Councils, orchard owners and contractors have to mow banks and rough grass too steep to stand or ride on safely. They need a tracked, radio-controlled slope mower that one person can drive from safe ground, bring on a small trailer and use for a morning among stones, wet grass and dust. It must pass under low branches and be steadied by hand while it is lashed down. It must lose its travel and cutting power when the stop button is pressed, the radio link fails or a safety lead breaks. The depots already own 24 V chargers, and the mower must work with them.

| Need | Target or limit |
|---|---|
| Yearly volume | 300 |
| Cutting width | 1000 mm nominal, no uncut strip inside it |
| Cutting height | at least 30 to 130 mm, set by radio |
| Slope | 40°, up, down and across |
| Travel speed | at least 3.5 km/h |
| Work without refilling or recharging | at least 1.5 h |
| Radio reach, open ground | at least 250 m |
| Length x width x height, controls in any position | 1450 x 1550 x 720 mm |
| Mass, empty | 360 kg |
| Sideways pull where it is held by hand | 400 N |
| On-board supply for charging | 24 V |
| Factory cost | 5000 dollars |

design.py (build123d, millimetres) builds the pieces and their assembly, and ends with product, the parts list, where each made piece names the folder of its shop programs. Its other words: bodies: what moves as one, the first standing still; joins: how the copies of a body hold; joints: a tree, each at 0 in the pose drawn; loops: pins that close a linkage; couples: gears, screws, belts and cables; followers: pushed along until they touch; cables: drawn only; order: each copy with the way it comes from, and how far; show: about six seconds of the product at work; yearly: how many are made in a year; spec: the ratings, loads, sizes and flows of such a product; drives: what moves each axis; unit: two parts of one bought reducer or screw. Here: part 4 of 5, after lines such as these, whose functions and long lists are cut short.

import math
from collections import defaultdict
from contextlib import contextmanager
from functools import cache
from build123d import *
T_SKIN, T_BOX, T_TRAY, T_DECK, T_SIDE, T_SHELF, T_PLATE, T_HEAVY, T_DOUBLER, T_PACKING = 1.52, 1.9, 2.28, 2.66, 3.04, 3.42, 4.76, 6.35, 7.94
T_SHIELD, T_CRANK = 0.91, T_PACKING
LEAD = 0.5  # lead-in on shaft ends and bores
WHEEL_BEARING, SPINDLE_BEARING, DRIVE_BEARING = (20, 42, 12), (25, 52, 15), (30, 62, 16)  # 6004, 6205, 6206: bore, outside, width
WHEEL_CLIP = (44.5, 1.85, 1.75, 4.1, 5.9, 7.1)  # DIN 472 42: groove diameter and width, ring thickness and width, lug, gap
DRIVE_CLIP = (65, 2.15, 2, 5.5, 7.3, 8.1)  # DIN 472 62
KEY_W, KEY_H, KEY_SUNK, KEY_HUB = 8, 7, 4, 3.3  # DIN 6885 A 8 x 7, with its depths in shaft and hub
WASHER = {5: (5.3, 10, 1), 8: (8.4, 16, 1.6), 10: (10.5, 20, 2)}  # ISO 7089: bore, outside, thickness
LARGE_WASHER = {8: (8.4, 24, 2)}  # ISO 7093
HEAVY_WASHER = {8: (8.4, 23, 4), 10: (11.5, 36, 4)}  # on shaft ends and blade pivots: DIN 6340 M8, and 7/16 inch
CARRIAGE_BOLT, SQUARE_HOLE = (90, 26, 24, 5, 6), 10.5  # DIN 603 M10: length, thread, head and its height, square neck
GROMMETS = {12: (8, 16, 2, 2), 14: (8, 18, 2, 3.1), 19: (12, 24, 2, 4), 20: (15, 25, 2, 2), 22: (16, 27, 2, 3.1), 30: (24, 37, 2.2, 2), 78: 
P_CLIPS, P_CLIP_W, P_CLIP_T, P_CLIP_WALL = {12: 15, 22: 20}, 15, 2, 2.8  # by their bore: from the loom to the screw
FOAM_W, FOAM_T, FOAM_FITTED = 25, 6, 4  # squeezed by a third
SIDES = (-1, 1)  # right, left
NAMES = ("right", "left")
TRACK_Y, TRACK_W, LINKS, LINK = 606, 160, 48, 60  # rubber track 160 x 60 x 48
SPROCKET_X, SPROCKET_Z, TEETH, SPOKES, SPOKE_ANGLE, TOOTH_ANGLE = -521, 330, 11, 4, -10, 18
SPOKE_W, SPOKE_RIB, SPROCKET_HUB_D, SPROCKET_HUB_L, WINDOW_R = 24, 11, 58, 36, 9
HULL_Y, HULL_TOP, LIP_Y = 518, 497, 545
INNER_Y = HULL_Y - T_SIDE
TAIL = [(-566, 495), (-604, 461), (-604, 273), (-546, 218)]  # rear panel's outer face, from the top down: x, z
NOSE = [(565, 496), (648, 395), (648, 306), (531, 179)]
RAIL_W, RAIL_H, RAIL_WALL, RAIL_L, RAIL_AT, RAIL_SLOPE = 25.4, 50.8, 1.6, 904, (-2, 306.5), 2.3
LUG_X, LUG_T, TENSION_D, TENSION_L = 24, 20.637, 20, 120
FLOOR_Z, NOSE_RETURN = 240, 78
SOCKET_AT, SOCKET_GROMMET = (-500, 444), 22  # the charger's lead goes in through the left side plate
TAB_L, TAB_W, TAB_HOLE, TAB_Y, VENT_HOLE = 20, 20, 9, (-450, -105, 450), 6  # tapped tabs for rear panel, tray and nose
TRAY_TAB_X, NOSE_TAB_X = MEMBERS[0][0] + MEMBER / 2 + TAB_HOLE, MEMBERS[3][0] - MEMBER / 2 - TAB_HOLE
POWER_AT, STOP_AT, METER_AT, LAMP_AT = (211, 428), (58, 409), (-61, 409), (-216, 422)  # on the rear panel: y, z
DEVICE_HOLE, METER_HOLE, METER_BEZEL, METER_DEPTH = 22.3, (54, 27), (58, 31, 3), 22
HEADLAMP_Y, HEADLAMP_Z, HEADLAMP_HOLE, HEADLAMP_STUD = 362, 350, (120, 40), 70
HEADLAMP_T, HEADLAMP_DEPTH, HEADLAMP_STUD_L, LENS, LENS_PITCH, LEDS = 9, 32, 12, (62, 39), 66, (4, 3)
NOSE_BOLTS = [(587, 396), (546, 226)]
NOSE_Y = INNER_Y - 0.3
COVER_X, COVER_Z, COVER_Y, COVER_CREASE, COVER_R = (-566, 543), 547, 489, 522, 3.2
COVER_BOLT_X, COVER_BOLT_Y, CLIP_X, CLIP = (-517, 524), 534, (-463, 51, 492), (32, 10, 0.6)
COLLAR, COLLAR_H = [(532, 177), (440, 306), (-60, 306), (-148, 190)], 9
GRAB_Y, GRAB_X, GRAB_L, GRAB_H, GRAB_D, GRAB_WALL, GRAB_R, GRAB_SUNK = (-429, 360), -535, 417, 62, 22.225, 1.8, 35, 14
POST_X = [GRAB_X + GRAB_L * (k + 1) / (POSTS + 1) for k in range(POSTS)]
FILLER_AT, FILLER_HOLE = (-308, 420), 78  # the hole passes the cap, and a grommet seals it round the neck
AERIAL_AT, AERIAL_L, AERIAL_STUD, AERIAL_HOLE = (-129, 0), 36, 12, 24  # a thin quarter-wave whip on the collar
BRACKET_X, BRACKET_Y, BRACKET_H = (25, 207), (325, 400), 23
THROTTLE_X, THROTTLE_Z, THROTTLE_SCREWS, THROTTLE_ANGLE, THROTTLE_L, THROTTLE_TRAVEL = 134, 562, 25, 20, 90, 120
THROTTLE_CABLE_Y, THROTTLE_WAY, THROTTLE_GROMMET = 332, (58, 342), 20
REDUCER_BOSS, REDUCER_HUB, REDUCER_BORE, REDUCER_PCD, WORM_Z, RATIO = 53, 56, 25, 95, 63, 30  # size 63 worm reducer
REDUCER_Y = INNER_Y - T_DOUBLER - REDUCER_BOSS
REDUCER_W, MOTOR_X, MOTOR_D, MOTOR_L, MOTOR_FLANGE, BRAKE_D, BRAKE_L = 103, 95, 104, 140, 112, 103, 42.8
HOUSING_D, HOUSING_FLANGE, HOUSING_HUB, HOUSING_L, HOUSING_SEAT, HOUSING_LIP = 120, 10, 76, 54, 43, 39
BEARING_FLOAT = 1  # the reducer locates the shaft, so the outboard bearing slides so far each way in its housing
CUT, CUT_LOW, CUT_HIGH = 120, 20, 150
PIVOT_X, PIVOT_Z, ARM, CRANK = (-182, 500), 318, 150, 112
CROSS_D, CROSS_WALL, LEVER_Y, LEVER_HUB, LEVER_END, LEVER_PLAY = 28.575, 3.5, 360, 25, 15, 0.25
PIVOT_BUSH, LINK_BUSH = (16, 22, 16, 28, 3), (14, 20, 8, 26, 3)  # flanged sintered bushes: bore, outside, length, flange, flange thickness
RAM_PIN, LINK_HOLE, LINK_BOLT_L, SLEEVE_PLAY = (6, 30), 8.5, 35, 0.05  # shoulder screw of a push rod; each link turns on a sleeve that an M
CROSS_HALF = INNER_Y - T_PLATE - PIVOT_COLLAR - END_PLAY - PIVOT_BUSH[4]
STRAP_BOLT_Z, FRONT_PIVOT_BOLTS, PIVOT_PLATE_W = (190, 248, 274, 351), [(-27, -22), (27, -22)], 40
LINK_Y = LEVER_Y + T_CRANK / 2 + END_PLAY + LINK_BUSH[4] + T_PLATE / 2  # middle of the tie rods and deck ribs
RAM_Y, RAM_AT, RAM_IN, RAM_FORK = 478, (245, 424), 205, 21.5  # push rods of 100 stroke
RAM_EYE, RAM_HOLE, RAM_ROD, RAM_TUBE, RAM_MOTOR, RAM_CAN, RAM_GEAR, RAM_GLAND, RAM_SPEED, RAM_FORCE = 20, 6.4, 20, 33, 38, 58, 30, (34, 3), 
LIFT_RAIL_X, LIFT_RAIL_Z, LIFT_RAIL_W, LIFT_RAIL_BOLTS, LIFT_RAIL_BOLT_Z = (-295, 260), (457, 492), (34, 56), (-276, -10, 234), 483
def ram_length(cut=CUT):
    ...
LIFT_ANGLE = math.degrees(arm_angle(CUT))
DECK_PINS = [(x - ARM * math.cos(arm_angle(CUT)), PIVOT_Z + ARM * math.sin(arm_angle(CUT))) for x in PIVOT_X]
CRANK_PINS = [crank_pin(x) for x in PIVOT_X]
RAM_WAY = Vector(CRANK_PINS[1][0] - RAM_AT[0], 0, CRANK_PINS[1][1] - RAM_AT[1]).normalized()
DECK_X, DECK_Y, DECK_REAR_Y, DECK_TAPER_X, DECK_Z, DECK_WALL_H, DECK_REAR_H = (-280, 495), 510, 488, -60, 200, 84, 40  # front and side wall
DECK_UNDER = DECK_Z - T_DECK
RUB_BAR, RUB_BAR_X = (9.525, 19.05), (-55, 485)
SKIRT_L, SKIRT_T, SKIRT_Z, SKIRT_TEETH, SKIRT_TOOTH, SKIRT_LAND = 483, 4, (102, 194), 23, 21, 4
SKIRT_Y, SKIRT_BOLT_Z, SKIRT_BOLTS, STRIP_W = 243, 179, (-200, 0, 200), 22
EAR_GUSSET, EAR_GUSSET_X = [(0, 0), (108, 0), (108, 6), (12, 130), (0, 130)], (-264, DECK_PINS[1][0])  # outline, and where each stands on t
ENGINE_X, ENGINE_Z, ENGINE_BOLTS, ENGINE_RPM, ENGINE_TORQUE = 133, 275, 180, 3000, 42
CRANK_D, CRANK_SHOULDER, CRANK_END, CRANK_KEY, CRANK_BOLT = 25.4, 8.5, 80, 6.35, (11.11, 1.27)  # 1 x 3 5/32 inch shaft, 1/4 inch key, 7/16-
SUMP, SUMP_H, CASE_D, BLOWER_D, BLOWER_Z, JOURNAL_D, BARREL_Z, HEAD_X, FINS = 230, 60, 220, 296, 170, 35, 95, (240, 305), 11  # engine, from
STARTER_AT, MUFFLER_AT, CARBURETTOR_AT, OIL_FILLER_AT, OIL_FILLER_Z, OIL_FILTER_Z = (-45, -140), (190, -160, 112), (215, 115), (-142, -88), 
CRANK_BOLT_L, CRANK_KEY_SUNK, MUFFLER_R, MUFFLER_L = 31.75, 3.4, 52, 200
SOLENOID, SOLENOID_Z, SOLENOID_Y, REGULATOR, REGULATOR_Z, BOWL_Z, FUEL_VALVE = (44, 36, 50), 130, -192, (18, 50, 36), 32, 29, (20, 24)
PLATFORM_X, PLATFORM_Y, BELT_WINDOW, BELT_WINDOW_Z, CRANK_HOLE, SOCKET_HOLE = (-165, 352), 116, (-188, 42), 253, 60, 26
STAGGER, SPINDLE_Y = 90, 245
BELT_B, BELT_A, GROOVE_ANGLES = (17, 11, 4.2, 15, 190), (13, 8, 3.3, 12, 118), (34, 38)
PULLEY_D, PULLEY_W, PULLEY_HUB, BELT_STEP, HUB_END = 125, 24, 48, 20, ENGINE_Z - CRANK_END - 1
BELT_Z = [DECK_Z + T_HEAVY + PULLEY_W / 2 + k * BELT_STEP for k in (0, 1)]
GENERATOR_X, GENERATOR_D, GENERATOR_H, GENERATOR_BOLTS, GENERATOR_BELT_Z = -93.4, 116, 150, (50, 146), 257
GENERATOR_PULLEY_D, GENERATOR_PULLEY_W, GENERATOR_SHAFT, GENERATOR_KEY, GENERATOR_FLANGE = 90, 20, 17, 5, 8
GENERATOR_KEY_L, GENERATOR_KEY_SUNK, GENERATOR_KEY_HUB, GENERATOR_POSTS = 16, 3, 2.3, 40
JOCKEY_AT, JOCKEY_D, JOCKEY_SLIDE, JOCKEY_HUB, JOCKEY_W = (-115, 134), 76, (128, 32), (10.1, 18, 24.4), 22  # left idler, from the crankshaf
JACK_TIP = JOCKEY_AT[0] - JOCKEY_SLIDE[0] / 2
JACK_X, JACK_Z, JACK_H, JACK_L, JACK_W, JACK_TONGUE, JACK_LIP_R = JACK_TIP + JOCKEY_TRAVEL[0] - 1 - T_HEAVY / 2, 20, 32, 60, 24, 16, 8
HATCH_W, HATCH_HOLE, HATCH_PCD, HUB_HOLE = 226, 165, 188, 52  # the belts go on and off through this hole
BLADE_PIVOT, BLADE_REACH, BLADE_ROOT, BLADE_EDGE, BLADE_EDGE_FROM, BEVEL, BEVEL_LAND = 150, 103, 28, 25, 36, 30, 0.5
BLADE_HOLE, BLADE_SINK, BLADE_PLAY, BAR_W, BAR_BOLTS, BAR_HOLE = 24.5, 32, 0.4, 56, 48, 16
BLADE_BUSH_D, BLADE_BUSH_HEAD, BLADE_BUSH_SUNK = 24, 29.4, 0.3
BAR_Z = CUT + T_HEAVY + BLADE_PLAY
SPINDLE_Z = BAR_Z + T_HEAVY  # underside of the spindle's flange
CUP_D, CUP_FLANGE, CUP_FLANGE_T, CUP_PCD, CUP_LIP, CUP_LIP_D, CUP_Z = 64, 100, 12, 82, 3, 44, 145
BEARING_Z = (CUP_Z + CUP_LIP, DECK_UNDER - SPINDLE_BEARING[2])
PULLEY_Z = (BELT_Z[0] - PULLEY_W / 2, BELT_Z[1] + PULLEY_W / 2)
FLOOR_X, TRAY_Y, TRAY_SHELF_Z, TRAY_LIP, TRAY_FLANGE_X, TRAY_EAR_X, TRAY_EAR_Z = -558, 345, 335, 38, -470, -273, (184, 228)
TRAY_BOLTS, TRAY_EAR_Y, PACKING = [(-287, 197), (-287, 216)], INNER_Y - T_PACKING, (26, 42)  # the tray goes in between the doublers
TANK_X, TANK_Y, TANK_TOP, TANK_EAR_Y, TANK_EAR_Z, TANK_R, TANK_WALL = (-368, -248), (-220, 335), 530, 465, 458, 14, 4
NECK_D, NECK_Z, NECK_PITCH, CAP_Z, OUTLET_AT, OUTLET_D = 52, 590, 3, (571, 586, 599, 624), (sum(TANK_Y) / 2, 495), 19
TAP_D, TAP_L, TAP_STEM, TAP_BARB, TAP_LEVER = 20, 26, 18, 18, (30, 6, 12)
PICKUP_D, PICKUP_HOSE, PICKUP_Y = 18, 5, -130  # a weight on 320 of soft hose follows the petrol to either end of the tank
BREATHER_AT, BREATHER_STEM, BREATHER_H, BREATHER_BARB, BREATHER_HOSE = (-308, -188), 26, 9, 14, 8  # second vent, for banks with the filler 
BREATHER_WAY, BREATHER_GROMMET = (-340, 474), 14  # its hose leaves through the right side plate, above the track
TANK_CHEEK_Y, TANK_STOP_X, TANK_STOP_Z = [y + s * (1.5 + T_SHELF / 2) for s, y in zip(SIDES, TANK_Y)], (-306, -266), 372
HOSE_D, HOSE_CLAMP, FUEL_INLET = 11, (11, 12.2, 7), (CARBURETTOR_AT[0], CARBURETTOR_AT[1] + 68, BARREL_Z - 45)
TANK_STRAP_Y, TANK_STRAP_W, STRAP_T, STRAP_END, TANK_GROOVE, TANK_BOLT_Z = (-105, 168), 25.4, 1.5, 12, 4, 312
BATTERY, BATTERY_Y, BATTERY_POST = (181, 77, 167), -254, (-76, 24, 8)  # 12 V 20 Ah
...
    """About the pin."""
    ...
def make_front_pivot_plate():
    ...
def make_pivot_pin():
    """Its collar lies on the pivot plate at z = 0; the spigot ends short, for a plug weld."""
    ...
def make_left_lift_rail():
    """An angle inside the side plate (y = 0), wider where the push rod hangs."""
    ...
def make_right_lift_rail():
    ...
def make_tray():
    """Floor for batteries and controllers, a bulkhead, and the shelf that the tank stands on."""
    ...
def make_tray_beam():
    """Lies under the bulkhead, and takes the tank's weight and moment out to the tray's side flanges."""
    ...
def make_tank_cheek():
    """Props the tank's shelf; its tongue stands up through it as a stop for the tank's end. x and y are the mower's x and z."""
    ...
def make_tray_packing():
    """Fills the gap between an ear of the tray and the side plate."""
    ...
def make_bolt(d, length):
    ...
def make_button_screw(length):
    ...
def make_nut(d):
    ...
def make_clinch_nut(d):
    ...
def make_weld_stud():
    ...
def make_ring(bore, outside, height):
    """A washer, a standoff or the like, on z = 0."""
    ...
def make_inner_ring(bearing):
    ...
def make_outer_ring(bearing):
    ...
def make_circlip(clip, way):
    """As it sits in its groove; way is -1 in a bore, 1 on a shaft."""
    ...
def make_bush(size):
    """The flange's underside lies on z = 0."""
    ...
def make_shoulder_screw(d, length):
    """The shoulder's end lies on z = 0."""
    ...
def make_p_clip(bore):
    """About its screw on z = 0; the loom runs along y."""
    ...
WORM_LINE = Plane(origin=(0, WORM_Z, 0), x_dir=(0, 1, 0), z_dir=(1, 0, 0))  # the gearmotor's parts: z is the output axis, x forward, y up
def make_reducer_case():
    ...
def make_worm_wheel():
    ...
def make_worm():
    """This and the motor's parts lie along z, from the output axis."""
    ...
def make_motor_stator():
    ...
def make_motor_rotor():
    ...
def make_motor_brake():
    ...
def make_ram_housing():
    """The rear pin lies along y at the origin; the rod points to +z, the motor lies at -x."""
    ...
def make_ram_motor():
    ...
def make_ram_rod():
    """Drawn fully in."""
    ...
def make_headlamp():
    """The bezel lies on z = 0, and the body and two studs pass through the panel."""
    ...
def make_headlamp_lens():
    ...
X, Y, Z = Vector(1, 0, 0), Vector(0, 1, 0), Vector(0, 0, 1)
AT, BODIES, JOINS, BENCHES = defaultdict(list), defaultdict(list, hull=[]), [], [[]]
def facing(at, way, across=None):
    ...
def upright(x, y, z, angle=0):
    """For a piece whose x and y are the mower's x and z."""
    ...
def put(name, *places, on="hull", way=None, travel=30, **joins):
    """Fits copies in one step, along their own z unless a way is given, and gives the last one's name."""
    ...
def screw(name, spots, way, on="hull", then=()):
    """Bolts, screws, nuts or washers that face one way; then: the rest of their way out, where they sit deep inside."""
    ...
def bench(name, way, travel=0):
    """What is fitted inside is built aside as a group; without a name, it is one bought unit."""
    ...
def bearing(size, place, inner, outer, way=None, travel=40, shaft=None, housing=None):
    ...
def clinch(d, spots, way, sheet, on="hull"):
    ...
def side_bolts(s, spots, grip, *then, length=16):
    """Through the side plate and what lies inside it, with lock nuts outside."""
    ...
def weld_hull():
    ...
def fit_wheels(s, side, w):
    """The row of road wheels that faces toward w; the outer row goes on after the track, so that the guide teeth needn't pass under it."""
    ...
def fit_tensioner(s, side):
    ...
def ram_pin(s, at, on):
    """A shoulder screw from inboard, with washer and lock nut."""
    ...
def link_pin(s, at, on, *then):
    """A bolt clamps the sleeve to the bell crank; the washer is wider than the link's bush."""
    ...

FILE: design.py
def link_bushes(s, spots, link, on):
    put("Link bush", *[facing((x, s * (LINK_Y - T_PLATE / 2), z), -s * Y) for x, z in spots], on=on, travel=10, press=link)


SHAFTS = ("rear shaft", "front shaft")


def build_lift():
    for x, body in zip(PIVOT_X, SHAFTS):
        with bench(body, Z, 200):
            shaft = put("Cross shaft", upright(x, 0, PIVOT_Z), on=body)
            for s in SIDES:
                put("Bell crank", upright(x, s * LEVER_Y, PIVOT_Z, -LIFT_ANGLE), on=body, way=s * Y, travel=CROSS_HALF - LEVER_Y + 10, weld=shaft)
                for w in SIDES if x == PIVOT_X[1] else ():
                    put("Ram lever", upright(x, s * (RAM_Y + w * (RAM_FORK + T_SHELF) / 2), PIVOT_Z, -LIFT_ANGLE), on=body, way=s * Y, travel=60, weld=shaft)
            for s in SIDES:
                put("Pivot bush", facing((x, s * CROSS_HALF, PIVOT_Z), s * Y), on=body, press=shaft)
        for s, side in zip(SIDES, NAMES):
            with bench(f"{side} pivot of the {body}", s * Y, 30):
                plate = put("Rear pivot plate" if x == PIVOT_X[0] else "Front pivot plate", upright(x, s * (INNER_Y - T_PLATE / 2), PIVOT_Z))
                put("Pivot pin", facing((x, s * (INNER_Y - T_PLATE), PIVOT_Z), -s * Y), weld=plate)
    for s, side in zip(SIDES, NAMES):
        tie, ram, rod = f"{side} tie rod", f"{side} ram", f"{side} rod"
        with bench(tie, s * Y, 20):
            link_bushes(s, CRANK_PINS, put("Tie rod", facing(((CRANK_PINS[0][0] + CRANK_PINS[1][0]) / 2, s * LINK_Y, CRANK_PINS[0][1]), -s * Y, s * X), on=tie), tie)
        for at, body in zip(CRANK_PINS, SHAFTS):
            link_pin(s, at, body)
        eye = facing((RAM_AT[0], s * RAM_Y, RAM_AT[1]), RAM_WAY, RAM_WAY.cross(Y))
        with bench(None, Z, 120):
            put("Ram housing", eye, on=ram)
            put("Ram motor", eye, on=ram)
            put("Ram rod", eye * Pos(0, 0, ram_length() - RAM_IN), on=rod)
        ram_pin(s, CRANK_PINS[1], SHAFTS[1])
        with bench(f"{side} lift rail", Z, 70):
            rail = put(f"{side.capitalize()} lift rail", Pos(0, s * INNER_Y))
            put("Ram ear", *[upright(RAM_AT[0], s * RAM_Y + w * (RAM_FORK + T_SHELF) / 2, RAM_AT[1]) for w in SIDES], way=-Z, weld=rail)
        ram_pin(s, RAM_AT, "hull")


def fit_lift(s):
    side_bolts(s, [(PIVOT_X[0], z) for z in STRAP_BOLT_Z], T_PLATE, X * 40, -Z * 400)
    side_bolts(s, [(PIVOT_X[1] + x, PIVOT_Z + z) for x, z in FRONT_PIVOT_BOLTS], T_PLATE, -s * Y * 60, -Z * 400)
    screw("Button screw M6x16", [(x, s * HULL_Y, LIFT_RAIL_BOLT_Z) for x in LIFT_RAIL_BOLTS], s * Y)
    screw("Lock nut M6", [(x, s * (INNER_Y - T_PLATE), LIFT_RAIL_BOLT_Z) for x in LIFT_RAIL_BOLTS], -s * Y, then=[Z * 100])


def fit_loom_clips(s):
    clip, inward, under = f"P-clip {SIDE_LOOM}", -s * Y, [Vector(x, s * RAIL_CLIP_Y, LIFT_RAIL_Z[0]) for x in RAIL_CLIP_X]
    put(clip, facing((SIDE_CLIP_AT[0], s * INNER_Y, SIDE_CLIP_AT[1]), inward, Z))
    side_bolts(s, [SIDE_CLIP_AT], P_CLIP_T, inward * 20, -Z * 500)
    put(clip, *[facing(at, -Z, inward) for at in under])
    screw("Button screw M6x16", [at + Z * T_PLATE for at in under], Z)
    screw("Lock nut M6", [at - Z * P_CLIP_T for at in under], -Z)
    stud = Vector(STUD_AT[0], s * INNER_Y, STUD_AT[1])
    screw("Washer M8", [stud], inward, then=[inward * 50, -Z * 400])
    put(clip, facing(stud + inward * WASHER[8][2], inward, Z), way=[inward * 70, -Z * 400])
    screw("Lock nut M6", [stud + inward * (WASHER[8][2] + P_CLIP_T)], inward, then=[inward * 50, -Z * 400])


def keyed(key, place, radius, on, shaft):
    """A key in its slot, whose floor lies at that radius."""
    put(key, place * Pos(radius, 0) * Rot(0, 90, 0), on=on, travel=8, press=shaft)


def build_spindle(at, side):
    body, axis = f"{side} spindle", Pos(*at)
    with bench(body, -Z, 70):
        cup = put("Spindle housing", axis * Pos(0, 0, DECK_UNDER), on="deck")
        bearing(6205, axis * Pos(0, 0, BEARING_Z[0]), body, "deck", travel=55, housing=cup)
        put("Bearing spacer", axis * Pos(0, 0, BEARING_Z[0] + SPINDLE_BEARING[2]), on=body, travel=40)
        bearing(6205, axis * Pos(0, 0, BEARING_Z[1]), body, "deck", housing=cup)
        put("Spindle", axis * Pos(0, 0, SPINDLE_Z), on=body, way=-Z, travel=110, press=[f"Bearing 6205 inner-{len(AT['Bearing 6205 inner']) - k}" for k in (0, 1)])
    screw("Bolt M8x16", [(*p, DECK_Z) for p in ring(at, CUP_PCD)], Z, "deck")
    put("Pulley spacer", axis * Pos(0, 0, DECK_UNDER), on=body, travel=60)
    keyed("Key 8x7x32", axis * Pos(0, 0, sum(PULLEY_Z) / 2), SPINDLE_BEARING[0] / 2 - KEY_SUNK, body, f"Spindle-{len(AT['Spindle'])}")
    put("Spindle pulley", facing((*at, BELT_Z[0]), Z, X) if side == NAMES[0] else facing((*at, BELT_Z[1]), -Z, X), on=body, way=Z, travel=50)
    screw("Heavy washer M10", [(*at, PULLEY_Z[1])], Z, body)
    screw("Bolt M10x20", [(*at, PULLEY_Z[1] + HEAVY_WASHER[10][2])], Z, body)
    pivots, under = [(at[0] + w * BLADE_PIVOT, at[1]) for w in SIDES], CUT + BLADE_BUSH_SUNK
    with bench(f"{side} cutter", -Z, 50):
        put("Blade bar", axis * Pos(0, 0, BAR_Z), on=body)
        for k, (w, p) in enumerate(zip(SIDES, pivots)):
            put("Blade", facing((*p, CUT), Z, w * X), on=f"{side} blade {k + 1}", way=-Z)
        put("Blade bush", *[Pos(*p, under) for p in pivots], on=body, way=-Z)
        screw("Countersunk screw M10x30", [(*p, under) for p in pivots], -Z, body)
        screw("Heavy washer M10", [(*p, SPINDLE_Z) for p in pivots], Z, body)
        screw("Lock nut M10", [(*p, SPINDLE_Z + HEAVY_WASHER[10][2]) for p in pivots], Z, body)
    screw("Bolt M10x16", [(at[0] + w * BAR_BOLTS / 2, at[1], BAR_Z) for w in SIDES], -Z, body)


ENGINE, GENERATOR = Pos(ENGINE_X, 0, ENGINE_Z), Pos(GENERATOR_X, 0, ENGINE_Z)
CUTTER_BELT = ((0, 0, PULLEY_D / 2), (-STAGGER, SPINDLE_Y, PULLEY_D / 2), (*JOCKEY_AT, -JOCKEY_D / 2 - BELT_B[2]))
GENERATOR_BELT = ((0, 0, PULLEY_D / 2 + BELT_B[2] - BELT_A[2]), (GENERATOR_X - ENGINE_X, 0, GENERATOR_PULLEY_D / 2))


def fit_power_unit():
    with bench("engine", Z, 130):
        with bench(None, Z, 60):
            for name in ("Engine block", "Blower housing", "Fan screen", "Starter", "Starter solenoid", "Charge regulator", "Muffler", "Carburettor", "Fuel valve", "Air cleaner"):
                put(name, ENGINE, on="deck")
            put("Muffler guard", ENGINE * facing(MUFFLER_AT, X, Z), on="deck")
            put("Oil filter", ENGINE * facing((0, CASE_D / 2, OIL_FILTER_Z), Y), on="deck")
            put("Oil cap", ENGINE * Pos(*OIL_FILLER_AT, OIL_FILLER_Z), on="deck")
            put("Crankshaft", ENGINE, on="crankshaft")
        keyed("Crank key", ENGINE * Pos(0, 0, -(CRANK_SHOULDER + CRANK_END) / 2), CRANK_D / 2 - CRANK_KEY_SUNK, "crankshaft", "Crankshaft-1")
    screw("Bolt M8x20", [(*p, ENGINE_Z - T_SHELF) for p in ENGINE_SCREWS], -Z, "deck", then=[-Z * 150])
    put("Engine pulley", ENGINE * Pos(0, 0, -CRANK_SHOULDER), on="crankshaft", way=-Z, travel=160)
    put("Heavy washer M10", facing((ENGINE_X, 0, HUB_END), -Z), on="crankshaft")
    put("Crank bolt", facing((ENGINE_X, 0, HUB_END - HEAVY_WASHER[10][2]), -Z), on="crankshaft", travel=55)
    with bench("generator", Z, 50):
        with bench(None, Z, 30):
            put("Generator case", GENERATOR, on="deck")
            put("Generator rotor", GENERATOR, on="generator")
        groove, end = Pos(GENERATOR_X, 0, GENERATOR_BELT_Z), GENERATOR_BELT_Z - GENERATOR_PULLEY_W / 2
        keyed("Key 5x5x16", groove, GENERATOR_SHAFT / 2 - GENERATOR_KEY_SUNK, "generator", "Generator rotor-1")
        put("Generator pulley", groove, on="generator", way=-Z)
        screw("Heavy washer M8", [(GENERATOR_X, 0, end)], -Z, "generator")
        screw("Bolt M8x20", [(GENERATOR_X, 0, end - HEAVY_WASHER[8][2])], -Z, "generator")
    screw("Washer M8", [(*p, ENGINE_Z + GENERATOR_FLANGE) for p in GENERATOR_SCREWS], Z, "deck")
    screw("Bolt M8x20", [(*p, ENGINE_Z + GENERATOR_FLANGE + WASHER[8][2]) for p in GENERATOR_SCREWS], Z, "deck")
    put("Generator belt", Pos(ENGINE_X, 0, GENERATOR_BELT_Z), on="deck", way="wound")


def build_belt_idler(s, side):
    """The jack screw pushes the slide until the belt is tight; the nut on the carriage bolt then clamps idler and slide to the deck."""
    at, slide_top, hub = on_deck(s, *JOCKEY_AT), DECK_Z + T_HEAVY, BELT_Z[s > 0] - PULLEY_W / 2
    put("Jockey slide", facing((*at, DECK_Z), Z, s * X), on="deck", travel=80)
    if s > 0:
        put("Jockey post", Pos(*at, slide_top), on="deck", travel=80)
    with bench(None, [s * Y * 60, Z * 80]):
        put("Jockey hub", Pos(*at, hub), on="deck")
        put("Jockey wheel", Pos(*at, hub), on=f"{side} jockey")
    for k in (0, 1) if s < 0 else (1,):
        put("Jockey post", Pos(*at, slide_top + JOCKEY_HUB[2] + k * BELT_STEP), on="deck", travel=60)
    put("Carriage bolt", facing((*at, DECK_UNDER), -Z, X), on="deck", travel=CARRIAGE_BOLT[0] + 2)
    screw("Lock nut M10", [(*at, slide_top + JOCKEY_HUB[2] + 2 * BELT_STEP)], Z, "deck")
    with bench(f"{side} belt jack", -s * X, JACK_L):
        screw(f"Bolt M6x{JACK_L}", [(*on_deck(s, JACK_TIP - JACK_L, JOCKEY_AT[1]), DECK_Z + JACK_Z)], -s * X, "deck")
        put("Lock nut M6", facing((*on_deck(s, JACK_X - T_HEAVY / 2, JOCKEY_AT[1]), DECK_Z + JACK_Z), -s * X), on="deck", way=s * X, travel=35)


def build_deck():
    shell = put("Deck shell", Pos(), on="deck")
    ribs = [put("Deck rib", upright(0, s * LINK_Y, 0), on="deck", way=Z, weld=shell) for s in SIDES]
    for s, rib in zip(SIDES, ribs):
        put("Ear gusset", *[facing((x, s * (LINK_Y + T_PLATE / 2), DECK_Z), s * X, s * Y) for x in EAR_GUSSET_X], on="deck", way=Z + s * Y, weld=[shell, rib])
        put("Rub bar", facing((sum(RUB_BAR_X) / 2, s * (DECK_Y + RUB_BAR[0] / 2), DECK_Z - DECK_WALL_H + RUB_BAR[1] / 2), Z, s * X), on="deck", way=s * Y, weld=shell)
    put("Deck stiffener", *[facing((x, 0, DECK_UNDER), X, -Y) for x in PLATFORM_X], on="deck", way=-Z, weld=shell)
    put("Jack lug", *[facing((*on_deck(s, JACK_X, JOCKEY_AT[1]), DECK_Z), s * X, s * Y) for s in SIDES], on="deck", way=Z, weld=shell)
    clinch(6, [(*on_deck(s, *p), DECK_UNDER) for s in SIDES for p in GUARD_BOLTS], -Z, shell, "deck")
    clinch(6, [(*p, DECK_Z) for p in ring((ENGINE_X, 0), HATCH_PCD)], Z, shell, "deck")
    with bench("platform", Z, 60):
        platform = put("Engine platform", Pos(), on="deck", weld=shell)
        put("Weld nut", *[facing((*p, ENGINE_Z - T_SHELF), -Z) for p in GENERATOR_SCREWS], on="deck", weld=platform)
    fit_skirts()
    for s, side, at, rib in zip(SIDES, NAMES, SPINDLES, ribs):
        link_bushes(s, DECK_PINS, rib, "deck")
        build_belt_idler(s, side)
        build_spindle(at, side)
    fit_power_unit()
    for s, z in zip(SIDES, BELT_Z):
        put("Cutter belt", facing((ENGINE_X, 0, z), Z, s * X), on="deck", way="wound")
        put("Belt guard", facing((ENGINE_X, 0, DECK_Z), Z, s * X), on="deck", way=[Z * 62, -X * 60, s * Y * 120, Z * 300])
        screw("Bolt M6x10", [(*on_deck(s, *p), DECK_Z + T_SKIN) for p in GUARD_BOLTS], Z, "deck")
    put("Inspection plate", Pos(ENGINE_X, 0, DECK_UNDER - T_BOX), on="deck", way=-Z)
    screw("Bolt M6x10", [(*p, DECK_UNDER - T_BOX) for p in ring((ENGINE_X, 0), HATCH_PCD)], -Z, "deck")


def fit_skirts():
    for w, x in zip(SIDES, DECK_X):
        halves = [facing((x, s * SKIRT_Y, SKIRT_BOLT_Z), w * X, w * Y) for s in SIDES]
        put("Skirt", *halves, on="deck")
        put("Skirt strip", *[half * Pos(0, 0, SKIRT_T) for half in halves], on="deck")
        spots = [Vector(x, s * SKIRT_Y + y, SKIRT_BOLT_Z) for s in SIDES for y in SKIRT_BOLTS]
        screw("Bolt M6x16", [at + w * X * (SKIRT_T + T_BOX) for at in spots], w * X, "deck")
        screw("Lock nut M6", [at - w * X * T_DECK for at in spots], -w * X, "deck", then=[-Z * 120])


def fit_drive(s, side):
    body, rotor, out = f"{side} sprocket", f"{side} rotor", s * Y
    case, spoke = upright(SPROCKET_X, s * REDUCER_Y, SPROCKET_Z), Plane(upright(0, 0, 0, SPOKE_ANGLE)).x_dir
    with bench(None, [-out * 25, -X * 450]):
        put("Gearbox case", case)
        put("Worm wheel", case * Rot(0, 0, SPOKE_ANGLE), on=body)
        for name, on in (("Worm", rotor), ("Motor stator", "hull"), ("Motor rotor", rotor), ("Motor brake", "hull"), ("Brake disc", rotor)):
            put(name, case * WORM_LINE.location, on=on)
    middle, face = facing((SPROCKET_X, s * TRACK_Y, SPROCKET_Z), out, spoke), facing((SPROCKET_X, s * HULL_Y, SPROCKET_Z), out, X)
    seat = face * Pos(0, 0, HOUSING_SEAT - DRIVE_BEARING[2])
    with bench(f"{side} drive shaft", out, 140):
        housing = put("Bearing housing", face)
        put("Shaft seal", face * Pos(0, 0, HOUSING_SEAT + BEARING_FLOAT + LEAD), way=-out, travel=70, press=housing)
        bearing(6206, seat, body, "hull", way=-out, travel=65)
        put("Drive circlip", seat * Pos(0, 0, -BEARING_FLOAT - DRIVE_CLIP[2]), way=-out, travel=45, snap=housing)
        shaft = put("Drive shaft", middle, on=body, travel=190, press=f"Bearing 6206 inner-{len(AT['Bearing 6206 inner'])}")
        keyed("Key 8x7x50", middle * Pos(0, 0, REDUCER_Y - TRACK_Y), REDUCER_BORE / 2 - KEY_SUNK, body, shaft)
    screw("Bolt M8x35", [(x, s * (HULL_Y + HOUSING_FLANGE), z) for x, z in ring((SPROCKET_X, SPROCKET_Z), REDUCER_PCD)], out)
    put("Heavy washer M10", facing((SPROCKET_X, s * (REDUCER_Y - REDUCER_HUB), SPROCKET_Z), -out), on=body, travel=8)
    screw("Bolt M10x20", [(SPROCKET_X, s * (REDUCER_Y - REDUCER_HUB - HEAVY_WASHER[10][2]), SPROCKET_Z)], -out, body)
    keyed("Key 8x7x32", middle, DRIVE_BEARING[0] / 2 - KEY_SUNK, body, shaft)
    put("Sprocket", upright(SPROCKET_X, s * TRACK_Y, SPROCKET_Z, SPOKE_ANGLE), on=body, way=out, travel=85)
    put("Shaft circlip", middle * Pos(0, 0, SPROCKET_HUB_L / 2) * Rot(0, 0, 180), on=body, travel=50, snap=shaft)


STARTER_POST = Vector(BATTERY_X + BATTERY_POST[0], BATTERY_Y - BATTERY[1] + BATTERY_POST[1], FLOOR_Z + BATTERY[2] + BATTERY_POST[2])


def fit_tray():
    with bench("tray", [Z * 100, X * 35, Z * 300]):
        tray = put("Tray", Pos())
        put("Tray beam", Pos(TANK_X[0] - T_TRAY - RAIL_W / 2, 0, FLOOR_Z - T_TRAY - RAIL_H / 2), way=-Z, weld=tray)
        put("Tank cheek", *[upright(0, y, 0) for y in TANK_CHEEK_Y], way=-Z, travel=140, weld=tray)
        clinch(6, [*[(*p, FLOOR_Z - T_TRAY) for p in TRAY_NUTS], *[(*p, TRAY_SHELF_Z - T_TRAY) for p in LOOM_SCREWS]], -Z, tray)
        for w, x in zip(SIDES, TANK_X):
            clinch(6, [(x - w * T_TRAY, y, TANK_BOLT_Z) for y in TANK_STRAP_Y], -w * X, tray)
    screw("Bolt M6x10", [(TRAY_TAB_X, y, FLOOR_Z) for y in TAB_Y], Z)
    for s in SIDES:
        put("Tray packing", upright(TRAY_BOLTS[0][0], s * (INNER_Y - T_PACKING / 2), (TRAY_BOLTS[0][1] + TRAY_BOLTS[1][1]) / 2), way=-Z, travel=70)
        side_bolts(s, TRAY_BOLTS, T_TRAY + T_PACKING, length=25)

def fit_electrics():
    from_behind = [Z * 30, -X * 300]
    put("Battery pad", facing((TANK_X[0], *BULKHEAD_PAD_AT), -X, Y), travel=250, glue="Tray-1")
    for k in (-1, 0, 1):
        put("Battery", facing((BATTERY_X, BATTERY_Y + k * BATTERY[1], FLOOR_Z), Z, X if k else -X), way=from_behind)
    with bench("battery strap", Z, 175):
        strap = put("Battery strap", Pos(BATTERY_STRAP_X, BATTERY_Y, FLOOR_Z))
        put("Battery pad", facing((BATTERY_STRAP_X, BATTERY_Y, FLOOR_Z + BATTERY[2] + FOAM_FITTED), -Z, Y), glue=strap)
    screw("Bolt M6x10", [(*p, FLOOR_Z + T_SKIN) for p in BATTERY_BOLTS], Z)
    put("Post fuse", Pos(*STARTER_POST), travel=12)
    screw("Bolt M6x20", [STARTER_POST + Z * POST_FUSE[2]], Z)
    put("Loom bracket", Pos(*LOOM_AT[:2], TRAY_SHELF_Z))
    screw("Bolt M6x10", [(*p, TRAY_SHELF_Z + T_TRAY) for p in LOOM_SCREWS], Z)
    put(f"P-clip {DECK_LOOM}", facing(LOOM_AT, Y, -Z))
    screw("Button screw M6x12", [Vector(LOOM_AT) + Y * P_CLIP_T], Y, then=[Y * 25, Z * 200])
    screw("Lock nut M6", [Vector(LOOM_AT) - Y * T_TRAY], -Y, then=[Z * 200])
    put("Motor controller", *[Pos(DRIVER_X, y, FLOOR_Z) for y in DRIVER_Y], way=from_behind)
    screw("Bolt M6x12", [(*p, FLOOR_Z + UNIT_FOOT) for p in DRIVER_SCREWS], Z, then=[Z * 60, -X * 300])
    with bench("control box", from_behind):
        box, posts = put("Control box", Pos()), grid(BOARD_AT, BOARD_HOLES)
        put("Standoff", *[Pos(*p, FLOOR_Z) for p in posts], way=-Z, travel=12, press=box)
        clinch(4, [(*p, FLOOR_Z + BOX_H - T_BOX) for p in LID_SCREWS], -Z, box)
        for w, y in zip(SIDES, BOX_Y):
            put(f"Grommet {BOX_GROMMET}", *[facing((x, y - w * T_BOX / 2, GROMMET_Z), w * Y) for x in GROMMET_X], travel=6, snap=box)
        put("Control board", Pos(*BOARD_AT, BOARD_Z), travel=100)
        screw("Pan screw M3x6", [(*p, BOARD_Z + BOARD[2]) for p in posts], Z)
        put("Receiver", Pos(*RECEIVER_AT, BOX_FLOOR), travel=100, glue=box)
        put("Fuse block", Pos(*FUSE_AT, BOX_FLOOR), travel=100)
        put("Contactor", Pos(*CONTACTOR_AT, BOX_FLOOR), travel=100)
    screw("Bolt M6x16", [(*p, BOX_FLOOR + UNIT_FOOT) for p in UNIT_SCREWS], Z)
    screw("Bolt M6x10", [(*p, BOX_FLOOR) for p in BOX_BOLTS], Z)
    lid = FLOOR_Z + BOX_H + T_BOX
    with bench("box lid", [Z * 75, -X * 300]):
        plate = put("Box lid", Pos(0, 0, lid - T_BOX))
        clinch(4, [(*p, lid - T_BOX) for p in FAN_SCREWS], -Z, plate)
        put(f"Grommet {LID_GROMMET}", *[Pos(*p, lid - T_BOX / 2) for p in (RECEIVER_AT, FAN_LEAD_AT)], travel=10, snap=plate)
    screw("Pan screw M4x8", [(*p, lid) for p in LID_SCREWS], Z)
    with bench(None, Z, 30):
        put("Fan frame", Pos(*FAN_AT, lid))
        put("Fan rotor", Pos(*FAN_AT, lid), on="fan")
    put("Fan filter", Pos(*FAN_AT, lid + FAN[1]))
    screw("Pan screw M4x35", [(*p, lid + FAN[1] + FILTER_T) for p in FAN_SCREWS], Z)
    put(f"Grommet {SOCKET_GROMMET}", facing((SOCKET_AT[0], HULL_Y - T_SIDE / 2, SOCKET_AT[1]), Y), travel=10, snap="Left side plate-1")
    put(f"Grommet {BREATHER_GROMMET}", facing((BREATHER_WAY[0], T_SIDE / 2 - HULL_Y, BREATHER_WAY[1]), -Y), travel=10, snap="Right side plate-1")


def on_panel(at):
    return facing((TAIL[1][0], *at), -X, -Y)


THROTTLE = facing((THROTTLE_X, BRACKET_Y[0] + T_BOX, THROTTLE_Z), Y, X)


def fit_nose():
    with bench("nose", X, 160):
        nose = put("Nose", Pos())
        for s in SIDES:
            clinch(6, [(x, s * (NOSE_Y - T_SKIN), z) for x, z in NOSE_BOLTS], -s * Y, nose)
            lamp = facing((NOSE[1][0], s * HEADLAMP_Y, HEADLAMP_Z), X, Y)
            with bench(None, X, 40):
                put("Headlamp", lamp)
                put("Headlamp lens", *[lamp * Pos(w * LENS_PITCH / 2, 0, HEADLAMP_T / 2) for w in SIDES])
            screw("Lock nut M6", [(NOSE[1][0] - T_SKIN, s * HEADLAMP_Y + w * HEADLAMP_STUD, HEADLAMP_Z) for w in SIDES], -X)
    screw("Button screw M6x10", [(NOSE_TAB_X, y, NOSE[0][1]) for y in TAB_Y], Z)
    for s in SIDES:
        screw("Button screw M6x10", [(x, s * HULL_Y, z) for x, z in NOSE_BOLTS], s * Y)


def fit_covers():
    with bench("rear panel", -X, 80):
        panel = put("Rear panel", Pos())
        for at, parts in ((POWER_AT, {"Power switch": "hull", "Power button": "power button"}), (STOP_AT, {"Stop switch": "hull", "Stop head": "stop button", "Stop lock": "stop button"}), (LAMP_AT, {"Signal lamp": "hull", "Lamp lens": "hull"})):
            with bench(None, -X, 50):
                for name, on in parts.items():
                    put(name, on_panel(at), on=on)
            put("Panel nut", on_panel(at), way=X, travel=50)
        put("Voltmeter", on_panel(METER_AT), snap=panel)
    for seat in TAB_SEATS:
        screw("Bolt M6x10", [seat.origin + s * Y * (INNER_Y - TAB_HOLE) for s in SIDES], seat.z_dir)
    with bench("cover", Z, 100):
        cover = put("Cover", Pos())
        put("Collar", Pos(0, 0, COVER_Z + COLLAR_H), weld=cover)
        bracket = put("Throttle bracket", Pos(0, 0, COVER_Z), weld=cover)
        for y in GRAB_Y:
            rail = f"Grab rail-{len(AT['Grab rail']) + 1}"
            foot = put("Rail foot", Pos(GRAB_X + GRAB_L / 2, y, COVER_Z - T_SKIN - T_DECK), way=-Z, weld=cover)
            put("Rail post", *[Pos(x, y, COVER_Z) for x in POST_X], weld=[foot, rail])
            put("Grab rail", Pos(GRAB_X, y, COVER_Z), weld=foot)
        put(f"Grommet {THROTTLE_GROMMET}", Pos(*THROTTLE_WAY, COVER_Z + T_BOX / 2), travel=10, snap=bracket)
        put("Aerial", Pos(*AERIAL_AT, COVER_Z + COLLAR_H))
        screw("Lock nut M6", [(*AERIAL_AT, COVER_Z + COLLAR_H - T_SKIN)], -Z)
        with bench(None, Z, 40):
            put("Throttle body", THROTTLE)
            put("Throttle lever", THROTTLE * Rot(0, 0, -THROTTLE_ANGLE), on="throttle lever")
        screw("Button screw M6x10", [(THROTTLE_X + w * THROTTLE_SCREWS, BRACKET_Y[0], THROTTLE_Z) for w in SIDES], -Y)
    spots = [(x, s * COVER_BOLT_Y) for x in COVER_BOLT_X for s in SIDES]
    screw("Button screw M6x16", [(*p, HULL_TOP + T_SKIN) for p in spots], Z)
    screw("Lock nut M6", [(*p, HULL_TOP - T_SIDE) for p in spots], -Z)
    for s, side in zip(SIDES, NAMES):
        put("Edge clip", *[facing((x, s * LIP_Y, HULL_TOP - T_SIDE), Z, s * X) for x in CLIP_X], way=s * Y, clamp=[cover, f"{side.capitalize()} side plate-1"])
    put(f"Grommet {FILLER_HOLE}", Pos(*FILLER_AT, COVER_Z - T_SKIN / 2), travel=60, snap=cover)
    with bench(None, Z, 25):
        for name in ("Filler cap", "Cap cover", "Cap key"):
            put(name, Pos(*FILLER_AT) * Rot(0, 0, 120), on="filler cap")


OUTLET = facing((TANK_X[1], *OUTLET_AT), X, -Z)
PICKUP = Vector(FILLER_AT[0], PICKUP_Y, TRAY_SHELF_Z + TANK_WALL)
BREATHER = facing((*BREATHER_AT, TANK_TOP), Z, -Y)
BREATHER_MOUTH = Vector(BREATHER_AT[0], BREATHER_AT[1] - TAP_D / 2, TANK_TOP + GROMMETS[OUTLET_D][2] + BREATHER_H / 2)
TAP_MOUTH = Vector(TANK_X[1] + (GROMMETS[OUTLET_D][2] + TAP_L) / 2, OUTLET_AT[0], OUTLET_AT[1] - TAP_D / 2)


def fit_tank():
    put("Tank shield", facing((TANK_X[0] - T_SHIELD, 0, 0), X, Y), way=Z, travel=250)
    with bench("tank", Z, 220):
        tank = put("Fuel tank", Pos())
        put("Filler neck", Pos(*FILLER_AT), weld=tank)
        put("Fuel pickup", Pos(*PICKUP), way=[Z * 20, Y * (OUTLET_AT[0] - PICKUP_Y), Z * (OUTLET_AT[1] - PICKUP.Z - PICKUP_D / 2 - 19), X * 100], rests=tank)
        bush = put(f"Grommet {OUTLET_D}", OUTLET * Pos(0, 0, -TANK_WALL / 2), travel=12, snap=tank)
        with bench(None, X, 25):
            put("Tank outlet", OUTLET, press=bush)
            put("Tap lever", OUTLET, on="tap lever")
        seat = put(f"Grommet {OUTLET_D}", BREATHER * Pos(0, 0, -TANK_WALL / 2), travel=12, snap=tank)
        put("Vent valve", BREATHER, travel=BREATHER_STEM + 10, press=seat)
    for y, side in zip(TANK_STRAP_Y, NAMES):
        with bench(f"{side} tank strap", Z, 240):
            strap = put("Tank strap", Pos(0, y))
            put("Tank pad", facing((FILLER_AT[0], y, TANK_TOP - TANK_GROOVE + FOAM_FITTED), -Z, X), glue=strap)
    for w, x in zip(SIDES, (TANK_X[0] - T_SHIELD, TANK_X[1])):
        screw("Bolt M6x10", [(x + w * STRAP_T, y, TANK_BOLT_Z) for y in TANK_STRAP_Y], w * X)
    put("Hose clamp", facing(TAP_MOUTH - Z * 2, -Z), way=[-Z * 20, X * 45, Z * 200])
    put("Hose clamp", ENGINE * facing(Vector(FUEL_INLET) + Y * 2, Y), on="deck")


def assemble():
    weld_hull()
    fit_tray()
    with bench("lift", [-X * 50, Z * 400]):
        build_lift()
    for s in SIDES:
        fit_lift(s)
        fit_loom_clips(s)
    fit_nose()
    for s, side in zip(SIDES, NAMES):
        fit_wheels(s, side, -s)
        fit_tensioner(s, side)
        fit_drive(s, side)
    with bench("deck", -Z, 600):
        build_deck()
    for s in SIDES:
        link_pin(s, DECK_PINS[0], SHAFTS[0])
        link_pin(s, DECK_PINS[1], SHAFTS[1], s * Y * 25, Z * 300)
    fit_electrics()
    fit_tank()
    put("Track", *[upright(0, s * TRACK_Y, 0) for s in SIDES], way="wound")
    for s, side in zip(SIDES, NAMES):
        fit_wheels(s, side, s)
    fit_covers()


assemble()


# ---------------------------------------------------------------- harness
def run(d, corners, on="hull"):
    """Points along straight runs from corner to corner, with round bends."""
    corners = [Vector(p) for p in corners]
    ways = [(b - a).normalized() for a, b in zip(corners, corners[1:])]
    points = [(corners[0], ways[0])]
    for corner, before, after in zip(corners[1:], ways, ways[1:]):
        reach = BEND * d * math.tan(math.radians(before.get_angle(after)) / 2)
        points += [(corner - before * reach, before), (corner + after * reach, after)]
    return [[on, list(at), list(way)] for at, way in [*points, (corners[-1], ways[-1])]]


def cable(d, colour, *corners, body="deck", then=()):
    """Laid in the hull, along a body that moves, or from one to the other with a slack span between."""
    return {"d": d, "finish": f"{colour} rubber", "through": (run(d, corners) if corners else []) + (run(d, then, body) if then else [])}


def plug(name, rise, x=0):
    """From a keyed plug of the control board straight up to that height."""
    return [(BOARD_AT[0] + PLUGS[name][0] + x, BOARD_AT[1] + PLUGS[name][1], z) for z in (PLUG_Z, rise)]


def grommet(k, y, x=0, z=0):
    """A point on the line through one of the control box's grommets."""
    return GROMMET_X[k] + x, y, GROMMET_Z + z


def engine(x, y, z):
    return ENGINE_X + x, y, ENGINE_Z + z


def loom(k, rise=45):
    """The way of one of the five leads through the clip on the tray, and up into its slack."""
    x, (y, z) = LOOM_AT[0], ring((LOOM_AT[1] + DECK_LOOM / 2 + P_CLIP_WALL, LOOM_AT[2] + P_CLIPS[DECK_LOOM]), DECK_LOOM - 8, 5, -36)[k]
    return (x - 26, y, z), (x + 28, y, z), (x + 40, y, z + rise)


def power_cables():
    top, rear, front = FLOOR_Z + BATTERY[2] + BATTERY_POST[2], BATTERY_X + BATTERY_POST[0], BATTERY_X - BATTERY_POST[0]
    starter, second, first = [[BATTERY_Y + k * BATTERY[1] + s * BATTERY_POST[1] for s in SIDES] for k in (-1, 0, 1)]
    feed, *ways = [(FUSE_AT[0] + x, FUSE_AT[1] + s * UNIT_POSTS / 2, BOX_FLOOR + FUSE_H + BATTERY_POST[2]) for x, s in ((0, -1), *[(x, 1) for x in FUSE_WAYS])]
    contact = [(CONTACTOR_AT[0], CONTACTOR_AT[1] + s * UNIT_POSTS / 2, BOX_FLOOR + CONTACTOR_H + BATTERY_POST[2]) for s in SIDES]
    minus, arch, gap = (front, second[1], top), top + 34, BOX_Y[0] - 42
    dynamo = [(GENERATOR_X, s * GENERATOR_POSTS / 2, ENGINE_Z + GENERATOR_H + 12) for s in SIDES]
    cables = [
        cable(9, "black", (rear, first[0], top), (rear, first[0], arch), (front, second[0], arch), (front, second[0], top)),
        cable(9, "red", (rear, first[1], top), (GROMMET_X[0] - 3, gap, top), grommet(0, gap, -3, 4), (*feed[:2], GROMMET_Z + 4), feed),
        cable(9, "red", ways[2], (*ways[2][:2], contact[0][2] + 7), contact[0]),
        cable(8, "red", ways[1], (FUSE_AT[0] + 8, ways[1][1], GROMMET_Z), grommet(0, gap, 6), (GROMMET_X[0] + 30, gap, 435), (-400, -250, 435), *loom(1, 24), then=[(dynamo[0][0] - 8, -28, 470), dynamo[0]]),
        cable(8, "black", minus, (-352, -236, 416), *loom(0, 24), then=[(dynamo[1][0] - 8, 12, 470), dynamo[1]]),
        cable(8, "red", STARTER_POST + (POST_FUSE[0] / 2, 0, POST_FUSE[2] / 2), (-370, starter[1], 422), *loom(3), then=[engine(-120, SOLENOID_Y, SOLENOID_Z), engine(STARTER_AT[0] - SOLENOID[0] / 2 - 12, SOLENOID_Y, SOLENOID_Z)]),
        cable(8, "black", (rear, starter[0], top), (-480, starter[0], 420), (-400, starter[0], 420), *loom(4), then=[engine(-96, -172, 100), engine(-92, -168, 30), engine(-75, -SUMP / 2, 30)]),
        cable(3, "red", ways[0], (ways[0][0], ways[0][1] + 10, 285), *plug("supply", 285, -4)[::-1]),
        cable(3, "black", minus, (-400, gap, top), grommet(2, gap, -7, -3), grommet(2, 15, -7, -3), *plug("supply", 280, 4)[::-1])]
    for s, y in zip(SIDES, DRIVER_Y):
        posts = [(DRIVER_X + (2 - k) * DRIVER_POSTS, y + DRIVER[1] / 4, FLOOR_Z + DRIVER[2] + BATTERY_POST[2]) for k in range(5)]
        cables += [cable(7, "red", contact[1], grommet(1, 60, 4.5 * s), grommet(1, 185, 4.5 * s), (posts[1][0], posts[1][1] - 8, 328), posts[1]),
                   cable(7, "black", minus, (-381, gap, top + 4 * s), (-381, 190, 360 + 4 * s), (*posts[0][:2], 345), posts[0])]
        for k, colour in enumerate(("yellow", "green", "blue")):
            lane, post = MOTOR_BOX[0] + 14 * (k - 1), posts[4 - k]
            way = [(lane, 100, HARNESS_Z), (lane, -340, HARNESS_Z)] if s < 0 else []
            cables.append(cable(7, colour, post, (*post[:2], 385 + 9 * k), *way, (lane, s * 385, MOTOR_BOX[1]), (lane, s * (REDUCER_Y - TERMINAL_BOX[1] / 2), MOTOR_BOX[1])))
    return cables


def signal_cables():
    gap, r, arm = BOX_Y[0] - 30, SIDE_LOOM / 2 + P_CLIP_WALL, P_CLIPS[SIDE_LOOM]
    wall, clip_z, rail_y, rail_z, stud_y, stud_z = INNER_Y - r, SIDE_CLIP_AT[1] - arm, RAIL_CLIP_Y + arm, LIFT_RAIL_Z[0] - r, INNER_Y - WASHER[8][2] - r, STUD_AT[1] - arm
    rear = STARTER_AT[0] - SOLENOID[0] / 2
    lid, coil = FLOOR_Z + BOX_H + T_BOX, (CONTACTOR_AT[0], CONTACTOR_AT[1] + UNIT_BOLTS / 2 - 9, 280)
    cables = [
        cable(3, "black", *plug("coils", 280), (coil[0], coil[1] + 16, coil[2]), coil),
        cable(3, "black", *plug("receiver", 274), (RECEIVER_AT[0], 22, 274), (RECEIVER_AT[0], 6, 250), (RECEIVER_AT[0], RECEIVER_AT[1] + RECEIVER[1] / 2, 250)),
        cable(2.5, "black", *plug("fan", 285), (*FAN_LEAD_AT, 310), (*FAN_LEAD_AT, lid + 12), (FAN_LEAD_AT[0], FAN_AT[1] + FAN[0] / 2, lid + 12)),
        cable(5, "black", *plug("engine", GROMMET_Z - 6), grommet(2, gap, 0, -6), (-410, gap, 430), (-400, -270, 447), *loom(2), then=[engine(-120, SOLENOID_Y, 148), engine(rear, SOLENOID_Y, 148)]),
        cable(3, "red", then=[engine(-124, -REGULATOR[1] / 2, REGULATOR_Z), engine(-124, -50, REGULATOR_Z), engine(-120, -62, 85), engine(-105, SOLENOID_Y + 8, 113), engine(rear, SOLENOID_Y + 8, 113)]),
        cable(3, "black", then=[engine(CARBURETTOR_AT[0] - FUEL_VALVE[0] / 2, CARBURETTOR_AT[1], 15), engine(160, VALVE_LEAD, VALVE_LEAD_Z), engine(-VALVE_LEAD, VALVE_LEAD, VALVE_LEAD_Z),
              engine(-VALVE_LEAD, -VALVE_LEAD, VALVE_LEAD_Z), engine(-105, SOLENOID_Y - 8, 113), engine(rear, SOLENOID_Y - 8, 113)]),
        cable(3, "black", (*RECEIVER_AT, BOX_FLOOR + RECEIVER[2] + COAX_PLUG), (*RECEIVER_AT, 360), (-374, RECEIVER_AT[1], 440), (-374, RECEIVER_AT[1], 538), (-235, RECEIVER_AT[1], 538), (-190, -10, 515), (*AERIAL_AT, 515), (*AERIAL_AT, COVER_Z + COLLAR_H - AERIAL_STUD)),
        cable(PICKUP_HOSE, "yellow", (TANK_X[1] - TAP_STEM / 2, *OUTLET_AT), (-300, *OUTLET_AT), (PICKUP.X, 30, PICKUP.Z + PICKUP_D / 2 - 1), PICKUP + Z * (PICKUP_D / 2 - 1)),
        cable(BREATHER_HOSE, "black", BREATHER_MOUTH, BREATHER_MOUTH - Y * 50, (BREATHER_WAY[0], -470, BREATHER_WAY[1]), (BREATHER_WAY[0], -HULL_Y - 5, BREATHER_WAY[1])),
        cable(HOSE_D, "black", TAP_MOUTH, TAP_MOUTH - Z * 75, (-215, 190, 385), (-165, 215, 395), then=[engine(150, 245, 75), engine(FUEL_INLET[0], 245, FUEL_INLET[2]), engine(*FUEL_INLET)]),
        cable(5, "black", (THROTTLE_X - THROTTLE_SCREWS - 8, THROTTLE_CABLE_Y, THROTTLE_Z + 5), (*THROTTLE_WAY, THROTTLE_Z + 5), (*THROTTLE_WAY, 525),
              then=[engine(CARBURETTOR_AT[0] + 22, 175, 115), engine(CARBURETTOR_AT[0], CARBURETTOR_AT[1] + 22, 115)])]
    for k, (at, depth) in enumerate(((LAMP_AT, SIGNAL_LAMP[2]), (METER_AT, METER_DEPTH), (STOP_AT, STOP_SWITCH[2]), (POWER_AT, POWER_SWITCH[2]))):
        x, back = 4.5 * (k - 1.5), TAIL[1][0] + depth
        way = [] if abs(at[0] - gap) < 50 else [(back + 45, at[0], at[1] + 8)]
        cables.append(cable(4, "black", *plug("panel", 322, x), grommet(1, -40, x, 20), grommet(1, -58, x), grommet(1, gap, x), (GROMMET_X[1] + x, gap, 425 + 5 * k), *way, (back + 20, *at), (back, *at)))
    for s, side, y in zip(SIDES, NAMES, DRIVER_Y):
        sockets = [(DRIVER_X + w * DRIVER_POSTS, y - DRIVER[1] / 4, FLOOR_Z + DRIVER[2] + BATTERY_POST[2]) for w in SIDES]
        box_y, box_top = s * REDUCER_Y, SPROCKET_Z + WORM_Z + MOTOR_D / 2 + TERMINAL_BOX[0] / 2
        cables += [
            cable(5, "grey", *plug(f"{side} drive", GROMMET_Z if s < 0 else 280), *([] if s < 0 else [grommet(0, 138, 6)]), grommet(0, 178, 6 * s), (sockets[0][0], sockets[0][1] - 6, 323), sockets[0]),
            cable(5, "grey", sockets[1], (*sockets[1][:2], HARNESS_Z + 12), (MOTOR_BOX[0], box_y, HARNESS_Z + 12), (MOTOR_BOX[0], box_y, box_top)),
            cable(4, "black", (MOTOR_BOX[0] + TERMINAL_BOX[2] / 2, box_y, 451), (-285, box_y, 451), (-265, box_y, SPROCKET_Z + WORM_Z + BRAKE_D / 2))]
        for name, d, x, z in ((f"{side} lift", 5, 0, -2.5), ("lamps", 4, 2 * s, 3)):
            out = [grommet(2, 90, x - 4, z + 3), grommet(2, gap, x - 4, z + 3), (-440, gap, 465 + 2 * z)] if s < 0 else [grommet(2, 140, x, z), grommet(2, 180, x, z), (-425, 215, 400 + 2 * z)]
            way = [*plug(name, 283 + z, x), *out, (-450, s * 420, HARNESS_Z + 2 * z), (-390, s * 492, 472 + 2 * z), (-325, s * wall, clip_z + z), (-230, s * wall, clip_z + z), (-120, s * rail_y, rail_z + z), (150, s * rail_y, rail_z + z)]
            if name == "lamps":
                cables.append(cable(d, "black", *way, (170, s * (wall + 3), rail_z - 8), (230, s * stud_y, stud_z), (565, s * stud_y, stud_z), (585, s * HEADLAMP_Y, HEADLAMP_Z), (NOSE[1][0] - HEADLAMP_DEPTH, s * HEADLAMP_Y, HEADLAMP_Z)))
            else:
                gland = Vector(RAM_AT[0], s * RAM_Y, RAM_AT[1]) - RAM_WAY.cross(Y) * RAM_GLAND[0] + RAM_WAY * RAM_GLAND[1]
                cables.append(cable(d, "black", *way, (160, s * 500, rail_z - 24), body=f"{side} ram", then=[gland - RAM_WAY * 15, gland]))
    return cables


if __name__ == "__main__":
    assembly = Compound(children=[
        *[place * make_right_side_plate() for place in AT["Right side plate"]],  # Right side plate
        *[place * make_cross_member() for place in AT["Cross member"]],  # Cross member
        *[place * make_left_side_plate() for place in AT["Left side plate"]],  # Left side plate
        *[place * make_tapped_tab() for place in AT["Tapped tab"]],  # Tapped tab
        *[place * make_doubler() for place in AT["Doubler"]],  # Doubler
        *[place * make_stringer() for place in AT["Stringer"]],  # Stringer
        *[place * make_weld_stud() for place in AT["Weld stud"]],  # Weld stud
        *[place * make_shelf() for place in AT["Shelf"]],  # Shelf
        *[place * make_track_beam() for place in AT["Track beam"]],  # Track beam
        *[place * make_road_axle() for place in AT["Road axle"]],  # Road axle
        *[place * make_gusset() for place in AT["Gusset"]],  # Gusset
        *[place * make_front_gusset() for place in AT["Front gusset"]],  # Front gusset
        *[place * make_pedestal() for place in AT["Pedestal"]],  # Pedestal
        *[place * make_side_rail() for place in AT["Side rail"]],  # Side rail
        *[place * make_guide() for place in AT["Guide"]],  # Guide
        *[place * make_tension_lug() for place in AT["Tension lug"]],  # Tension lug
        *[place * make_lug_cheek() for place in AT["Lug cheek"]],  # Lug cheek
        *[place * make_cross_shaft() for place in AT["Cross shaft"]],  # Cross shaft
        *[place * make_bell_crank() for place in AT["Bell crank"]],  # Bell crank
        *[place * make_bush(PIVOT_BUSH) for place in AT["Pivot bush"]],  # Pivot bush
        *[place * make_rear_pivot_plate() for place in AT["Rear pivot plate"]],  # Rear pivot plate
        *[place * make_pivot_pin() for place in AT["Pivot pin"]],  # Pivot pin
        *[place * make_ram_lever() for place in AT["Ram lever"]],  # Ram lever
        *[place * make_front_pivot_plate() for place in AT["Front pivot plate"]],  # Front pivot plate
        *[place * make_tie_rod() for place in AT["Tie rod"]],  # Tie rod
        *[place * make_bush(LINK_BUSH) for place in AT["Link bush"]],  # Link bush
        *[place * make_link_sleeve() for place in AT["Link sleeve"]],  # Link sleeve
        *[place * make_ring(*LARGE_WASHER[8]) for place in AT["Large washer M8"]],  # Large washer M8
        *[place * make_nut(8) for place in AT["Lock nut M8"]],  # Lock nut M8
        *[place * make_ram_housing() for place in AT["Ram housing"]],  # Ram housing
        *[place * make_ram_motor() for place in AT["Ram motor"]],  # Ram motor
        *[place * make_ram_rod() for place in AT["Ram rod"]],  # Ram rod
        *[place * make_shoulder_screw(*RAM_PIN) for place in AT["Shoulder screw 6x30"]],  # Shoulder screw 6x30
        *[place * make_ring(*WASHER[5]) for place in AT["Washer M5"]],  # Washer M5
        *[place * make_nut(5) for place in AT["Lock nut M5"]],  # Lock nut M5
        *[place * make_right_lift_rail() for place in AT["Right lift rail"]],  # Right lift rail
        *[place * make_ram_ear() for place in AT["Ram ear"]],  # Ram ear
        *[place * make_left_lift_rail() for place in AT["Left lift rail"]],  # Left lift rail
        *[place * make_button_screw(16) for place in AT["Button screw M6x16"]],  # Button screw M6x16
        *[place * make_nut(6) for place in AT["Lock nut M6"]],  # Lock nut M6
        *[place * make_p_clip(SIDE_LOOM) for place in AT["P-clip 12"]],  # P-clip 12
        *[place * make_ring(*WASHER[8]) for place in AT["Washer M8"]],  # Washer M8
        *[place * make_nose() for place in AT["Nose"]],  # Nose
        *[place * make_clinch_nut(6) for place in AT["Clinch nut M6"]],  # Clinch nut M6
        *[place * make_headlamp() for place in AT["Headlamp"]],  # Headlamp
        *[place * make_headlamp_lens() for place in AT["Headlamp lens"]],  # Headlamp lens
        *[place * make_button_screw(10) for place in AT["Button screw M6x10"]],  # Button screw M6x10
        *[place * make_tray() for place in AT["Tray"]],  # Tray
        *[place * make_tray_beam() for place in AT["Tray beam"]],  # Tray beam
        *[place * make_tank_cheek() for place in AT["Tank cheek"]],  # Tank cheek
        *[place * make_bolt(6, 10) for place in AT["Bolt M6x10"]],  # Bolt M6x10
        *[place * make_tray_packing() for place in AT["Tray packing"]],  # Tray packing
        *[place * make_button_screw(25) for place in AT["Button screw M6x25"]],  # Button screw M6x25
        *[place * make_road_wheel() for place in AT["Road wheel"]],  # Road wheel
        *[place * make_inner_ring(WHEEL_BEARING) for place in AT["Bearing 6004 inner"]],  # Bearing 6004 inner
        *[place * make_outer_ring(WHEEL_BEARING) for place in AT["Bearing 6004 outer"]],  # Bearing 6004 outer
        *[place * make_circlip(WHEEL_CLIP, -1) for place in AT["Wheel circlip"]],  # Wheel circlip
        *[place * make_bolt(8, 20) for place in AT["Bolt M8x20"]],  # Bolt M8x20
        *[place * make_bolt(TENSION_D, TENSION_L) for place in AT["Tension screw"]],  # Tension screw

        *[place * make_nut(TENSION_D) for place in AT["Thin nut M20"]],  # Thin nut M20
        *[place * make_slide() for place in AT["Slide"]],  # Slide
        *[place * make_slide_cap() for place in AT["Slide cap"]],  # Slide cap
        *[place * make_fork_arm() for place in AT["Fork arm"]],  # Fork arm
        *[place * make_idler() for place in AT["Idler"]],  # Idler
        *[place * make_idler_axle() for place in AT["Idler axle"]],  # Idler axle
        *[place * make_idler_sleeve() for place in AT["Idler sleeve"]],  # Idler sleeve
        *[place * make_ring(*WASHER[10]) for place in AT["Washer M10"]],  # Washer M10
        *[place * make_bolt(10, 25) for place in AT["Bolt M10x25"]],  # Bolt M10x25
        *[place * make_reducer_case() for place in AT["Gearbox case"]],  # Gearbox case
        *[place * make_worm_wheel() for place in AT["Worm wheel"]],  # Worm wheel
        *[place * make_worm() for place in AT["Worm"]],  # Worm
        *[place * make_motor_stator() for place in AT["Motor stator"]],  # Motor stator
        *[place * make_motor_rotor() for place in AT["Motor rotor"]],  # Motor rotor
        *[place * make_motor_brake() for place in AT["Motor brake"]],  # Motor brake
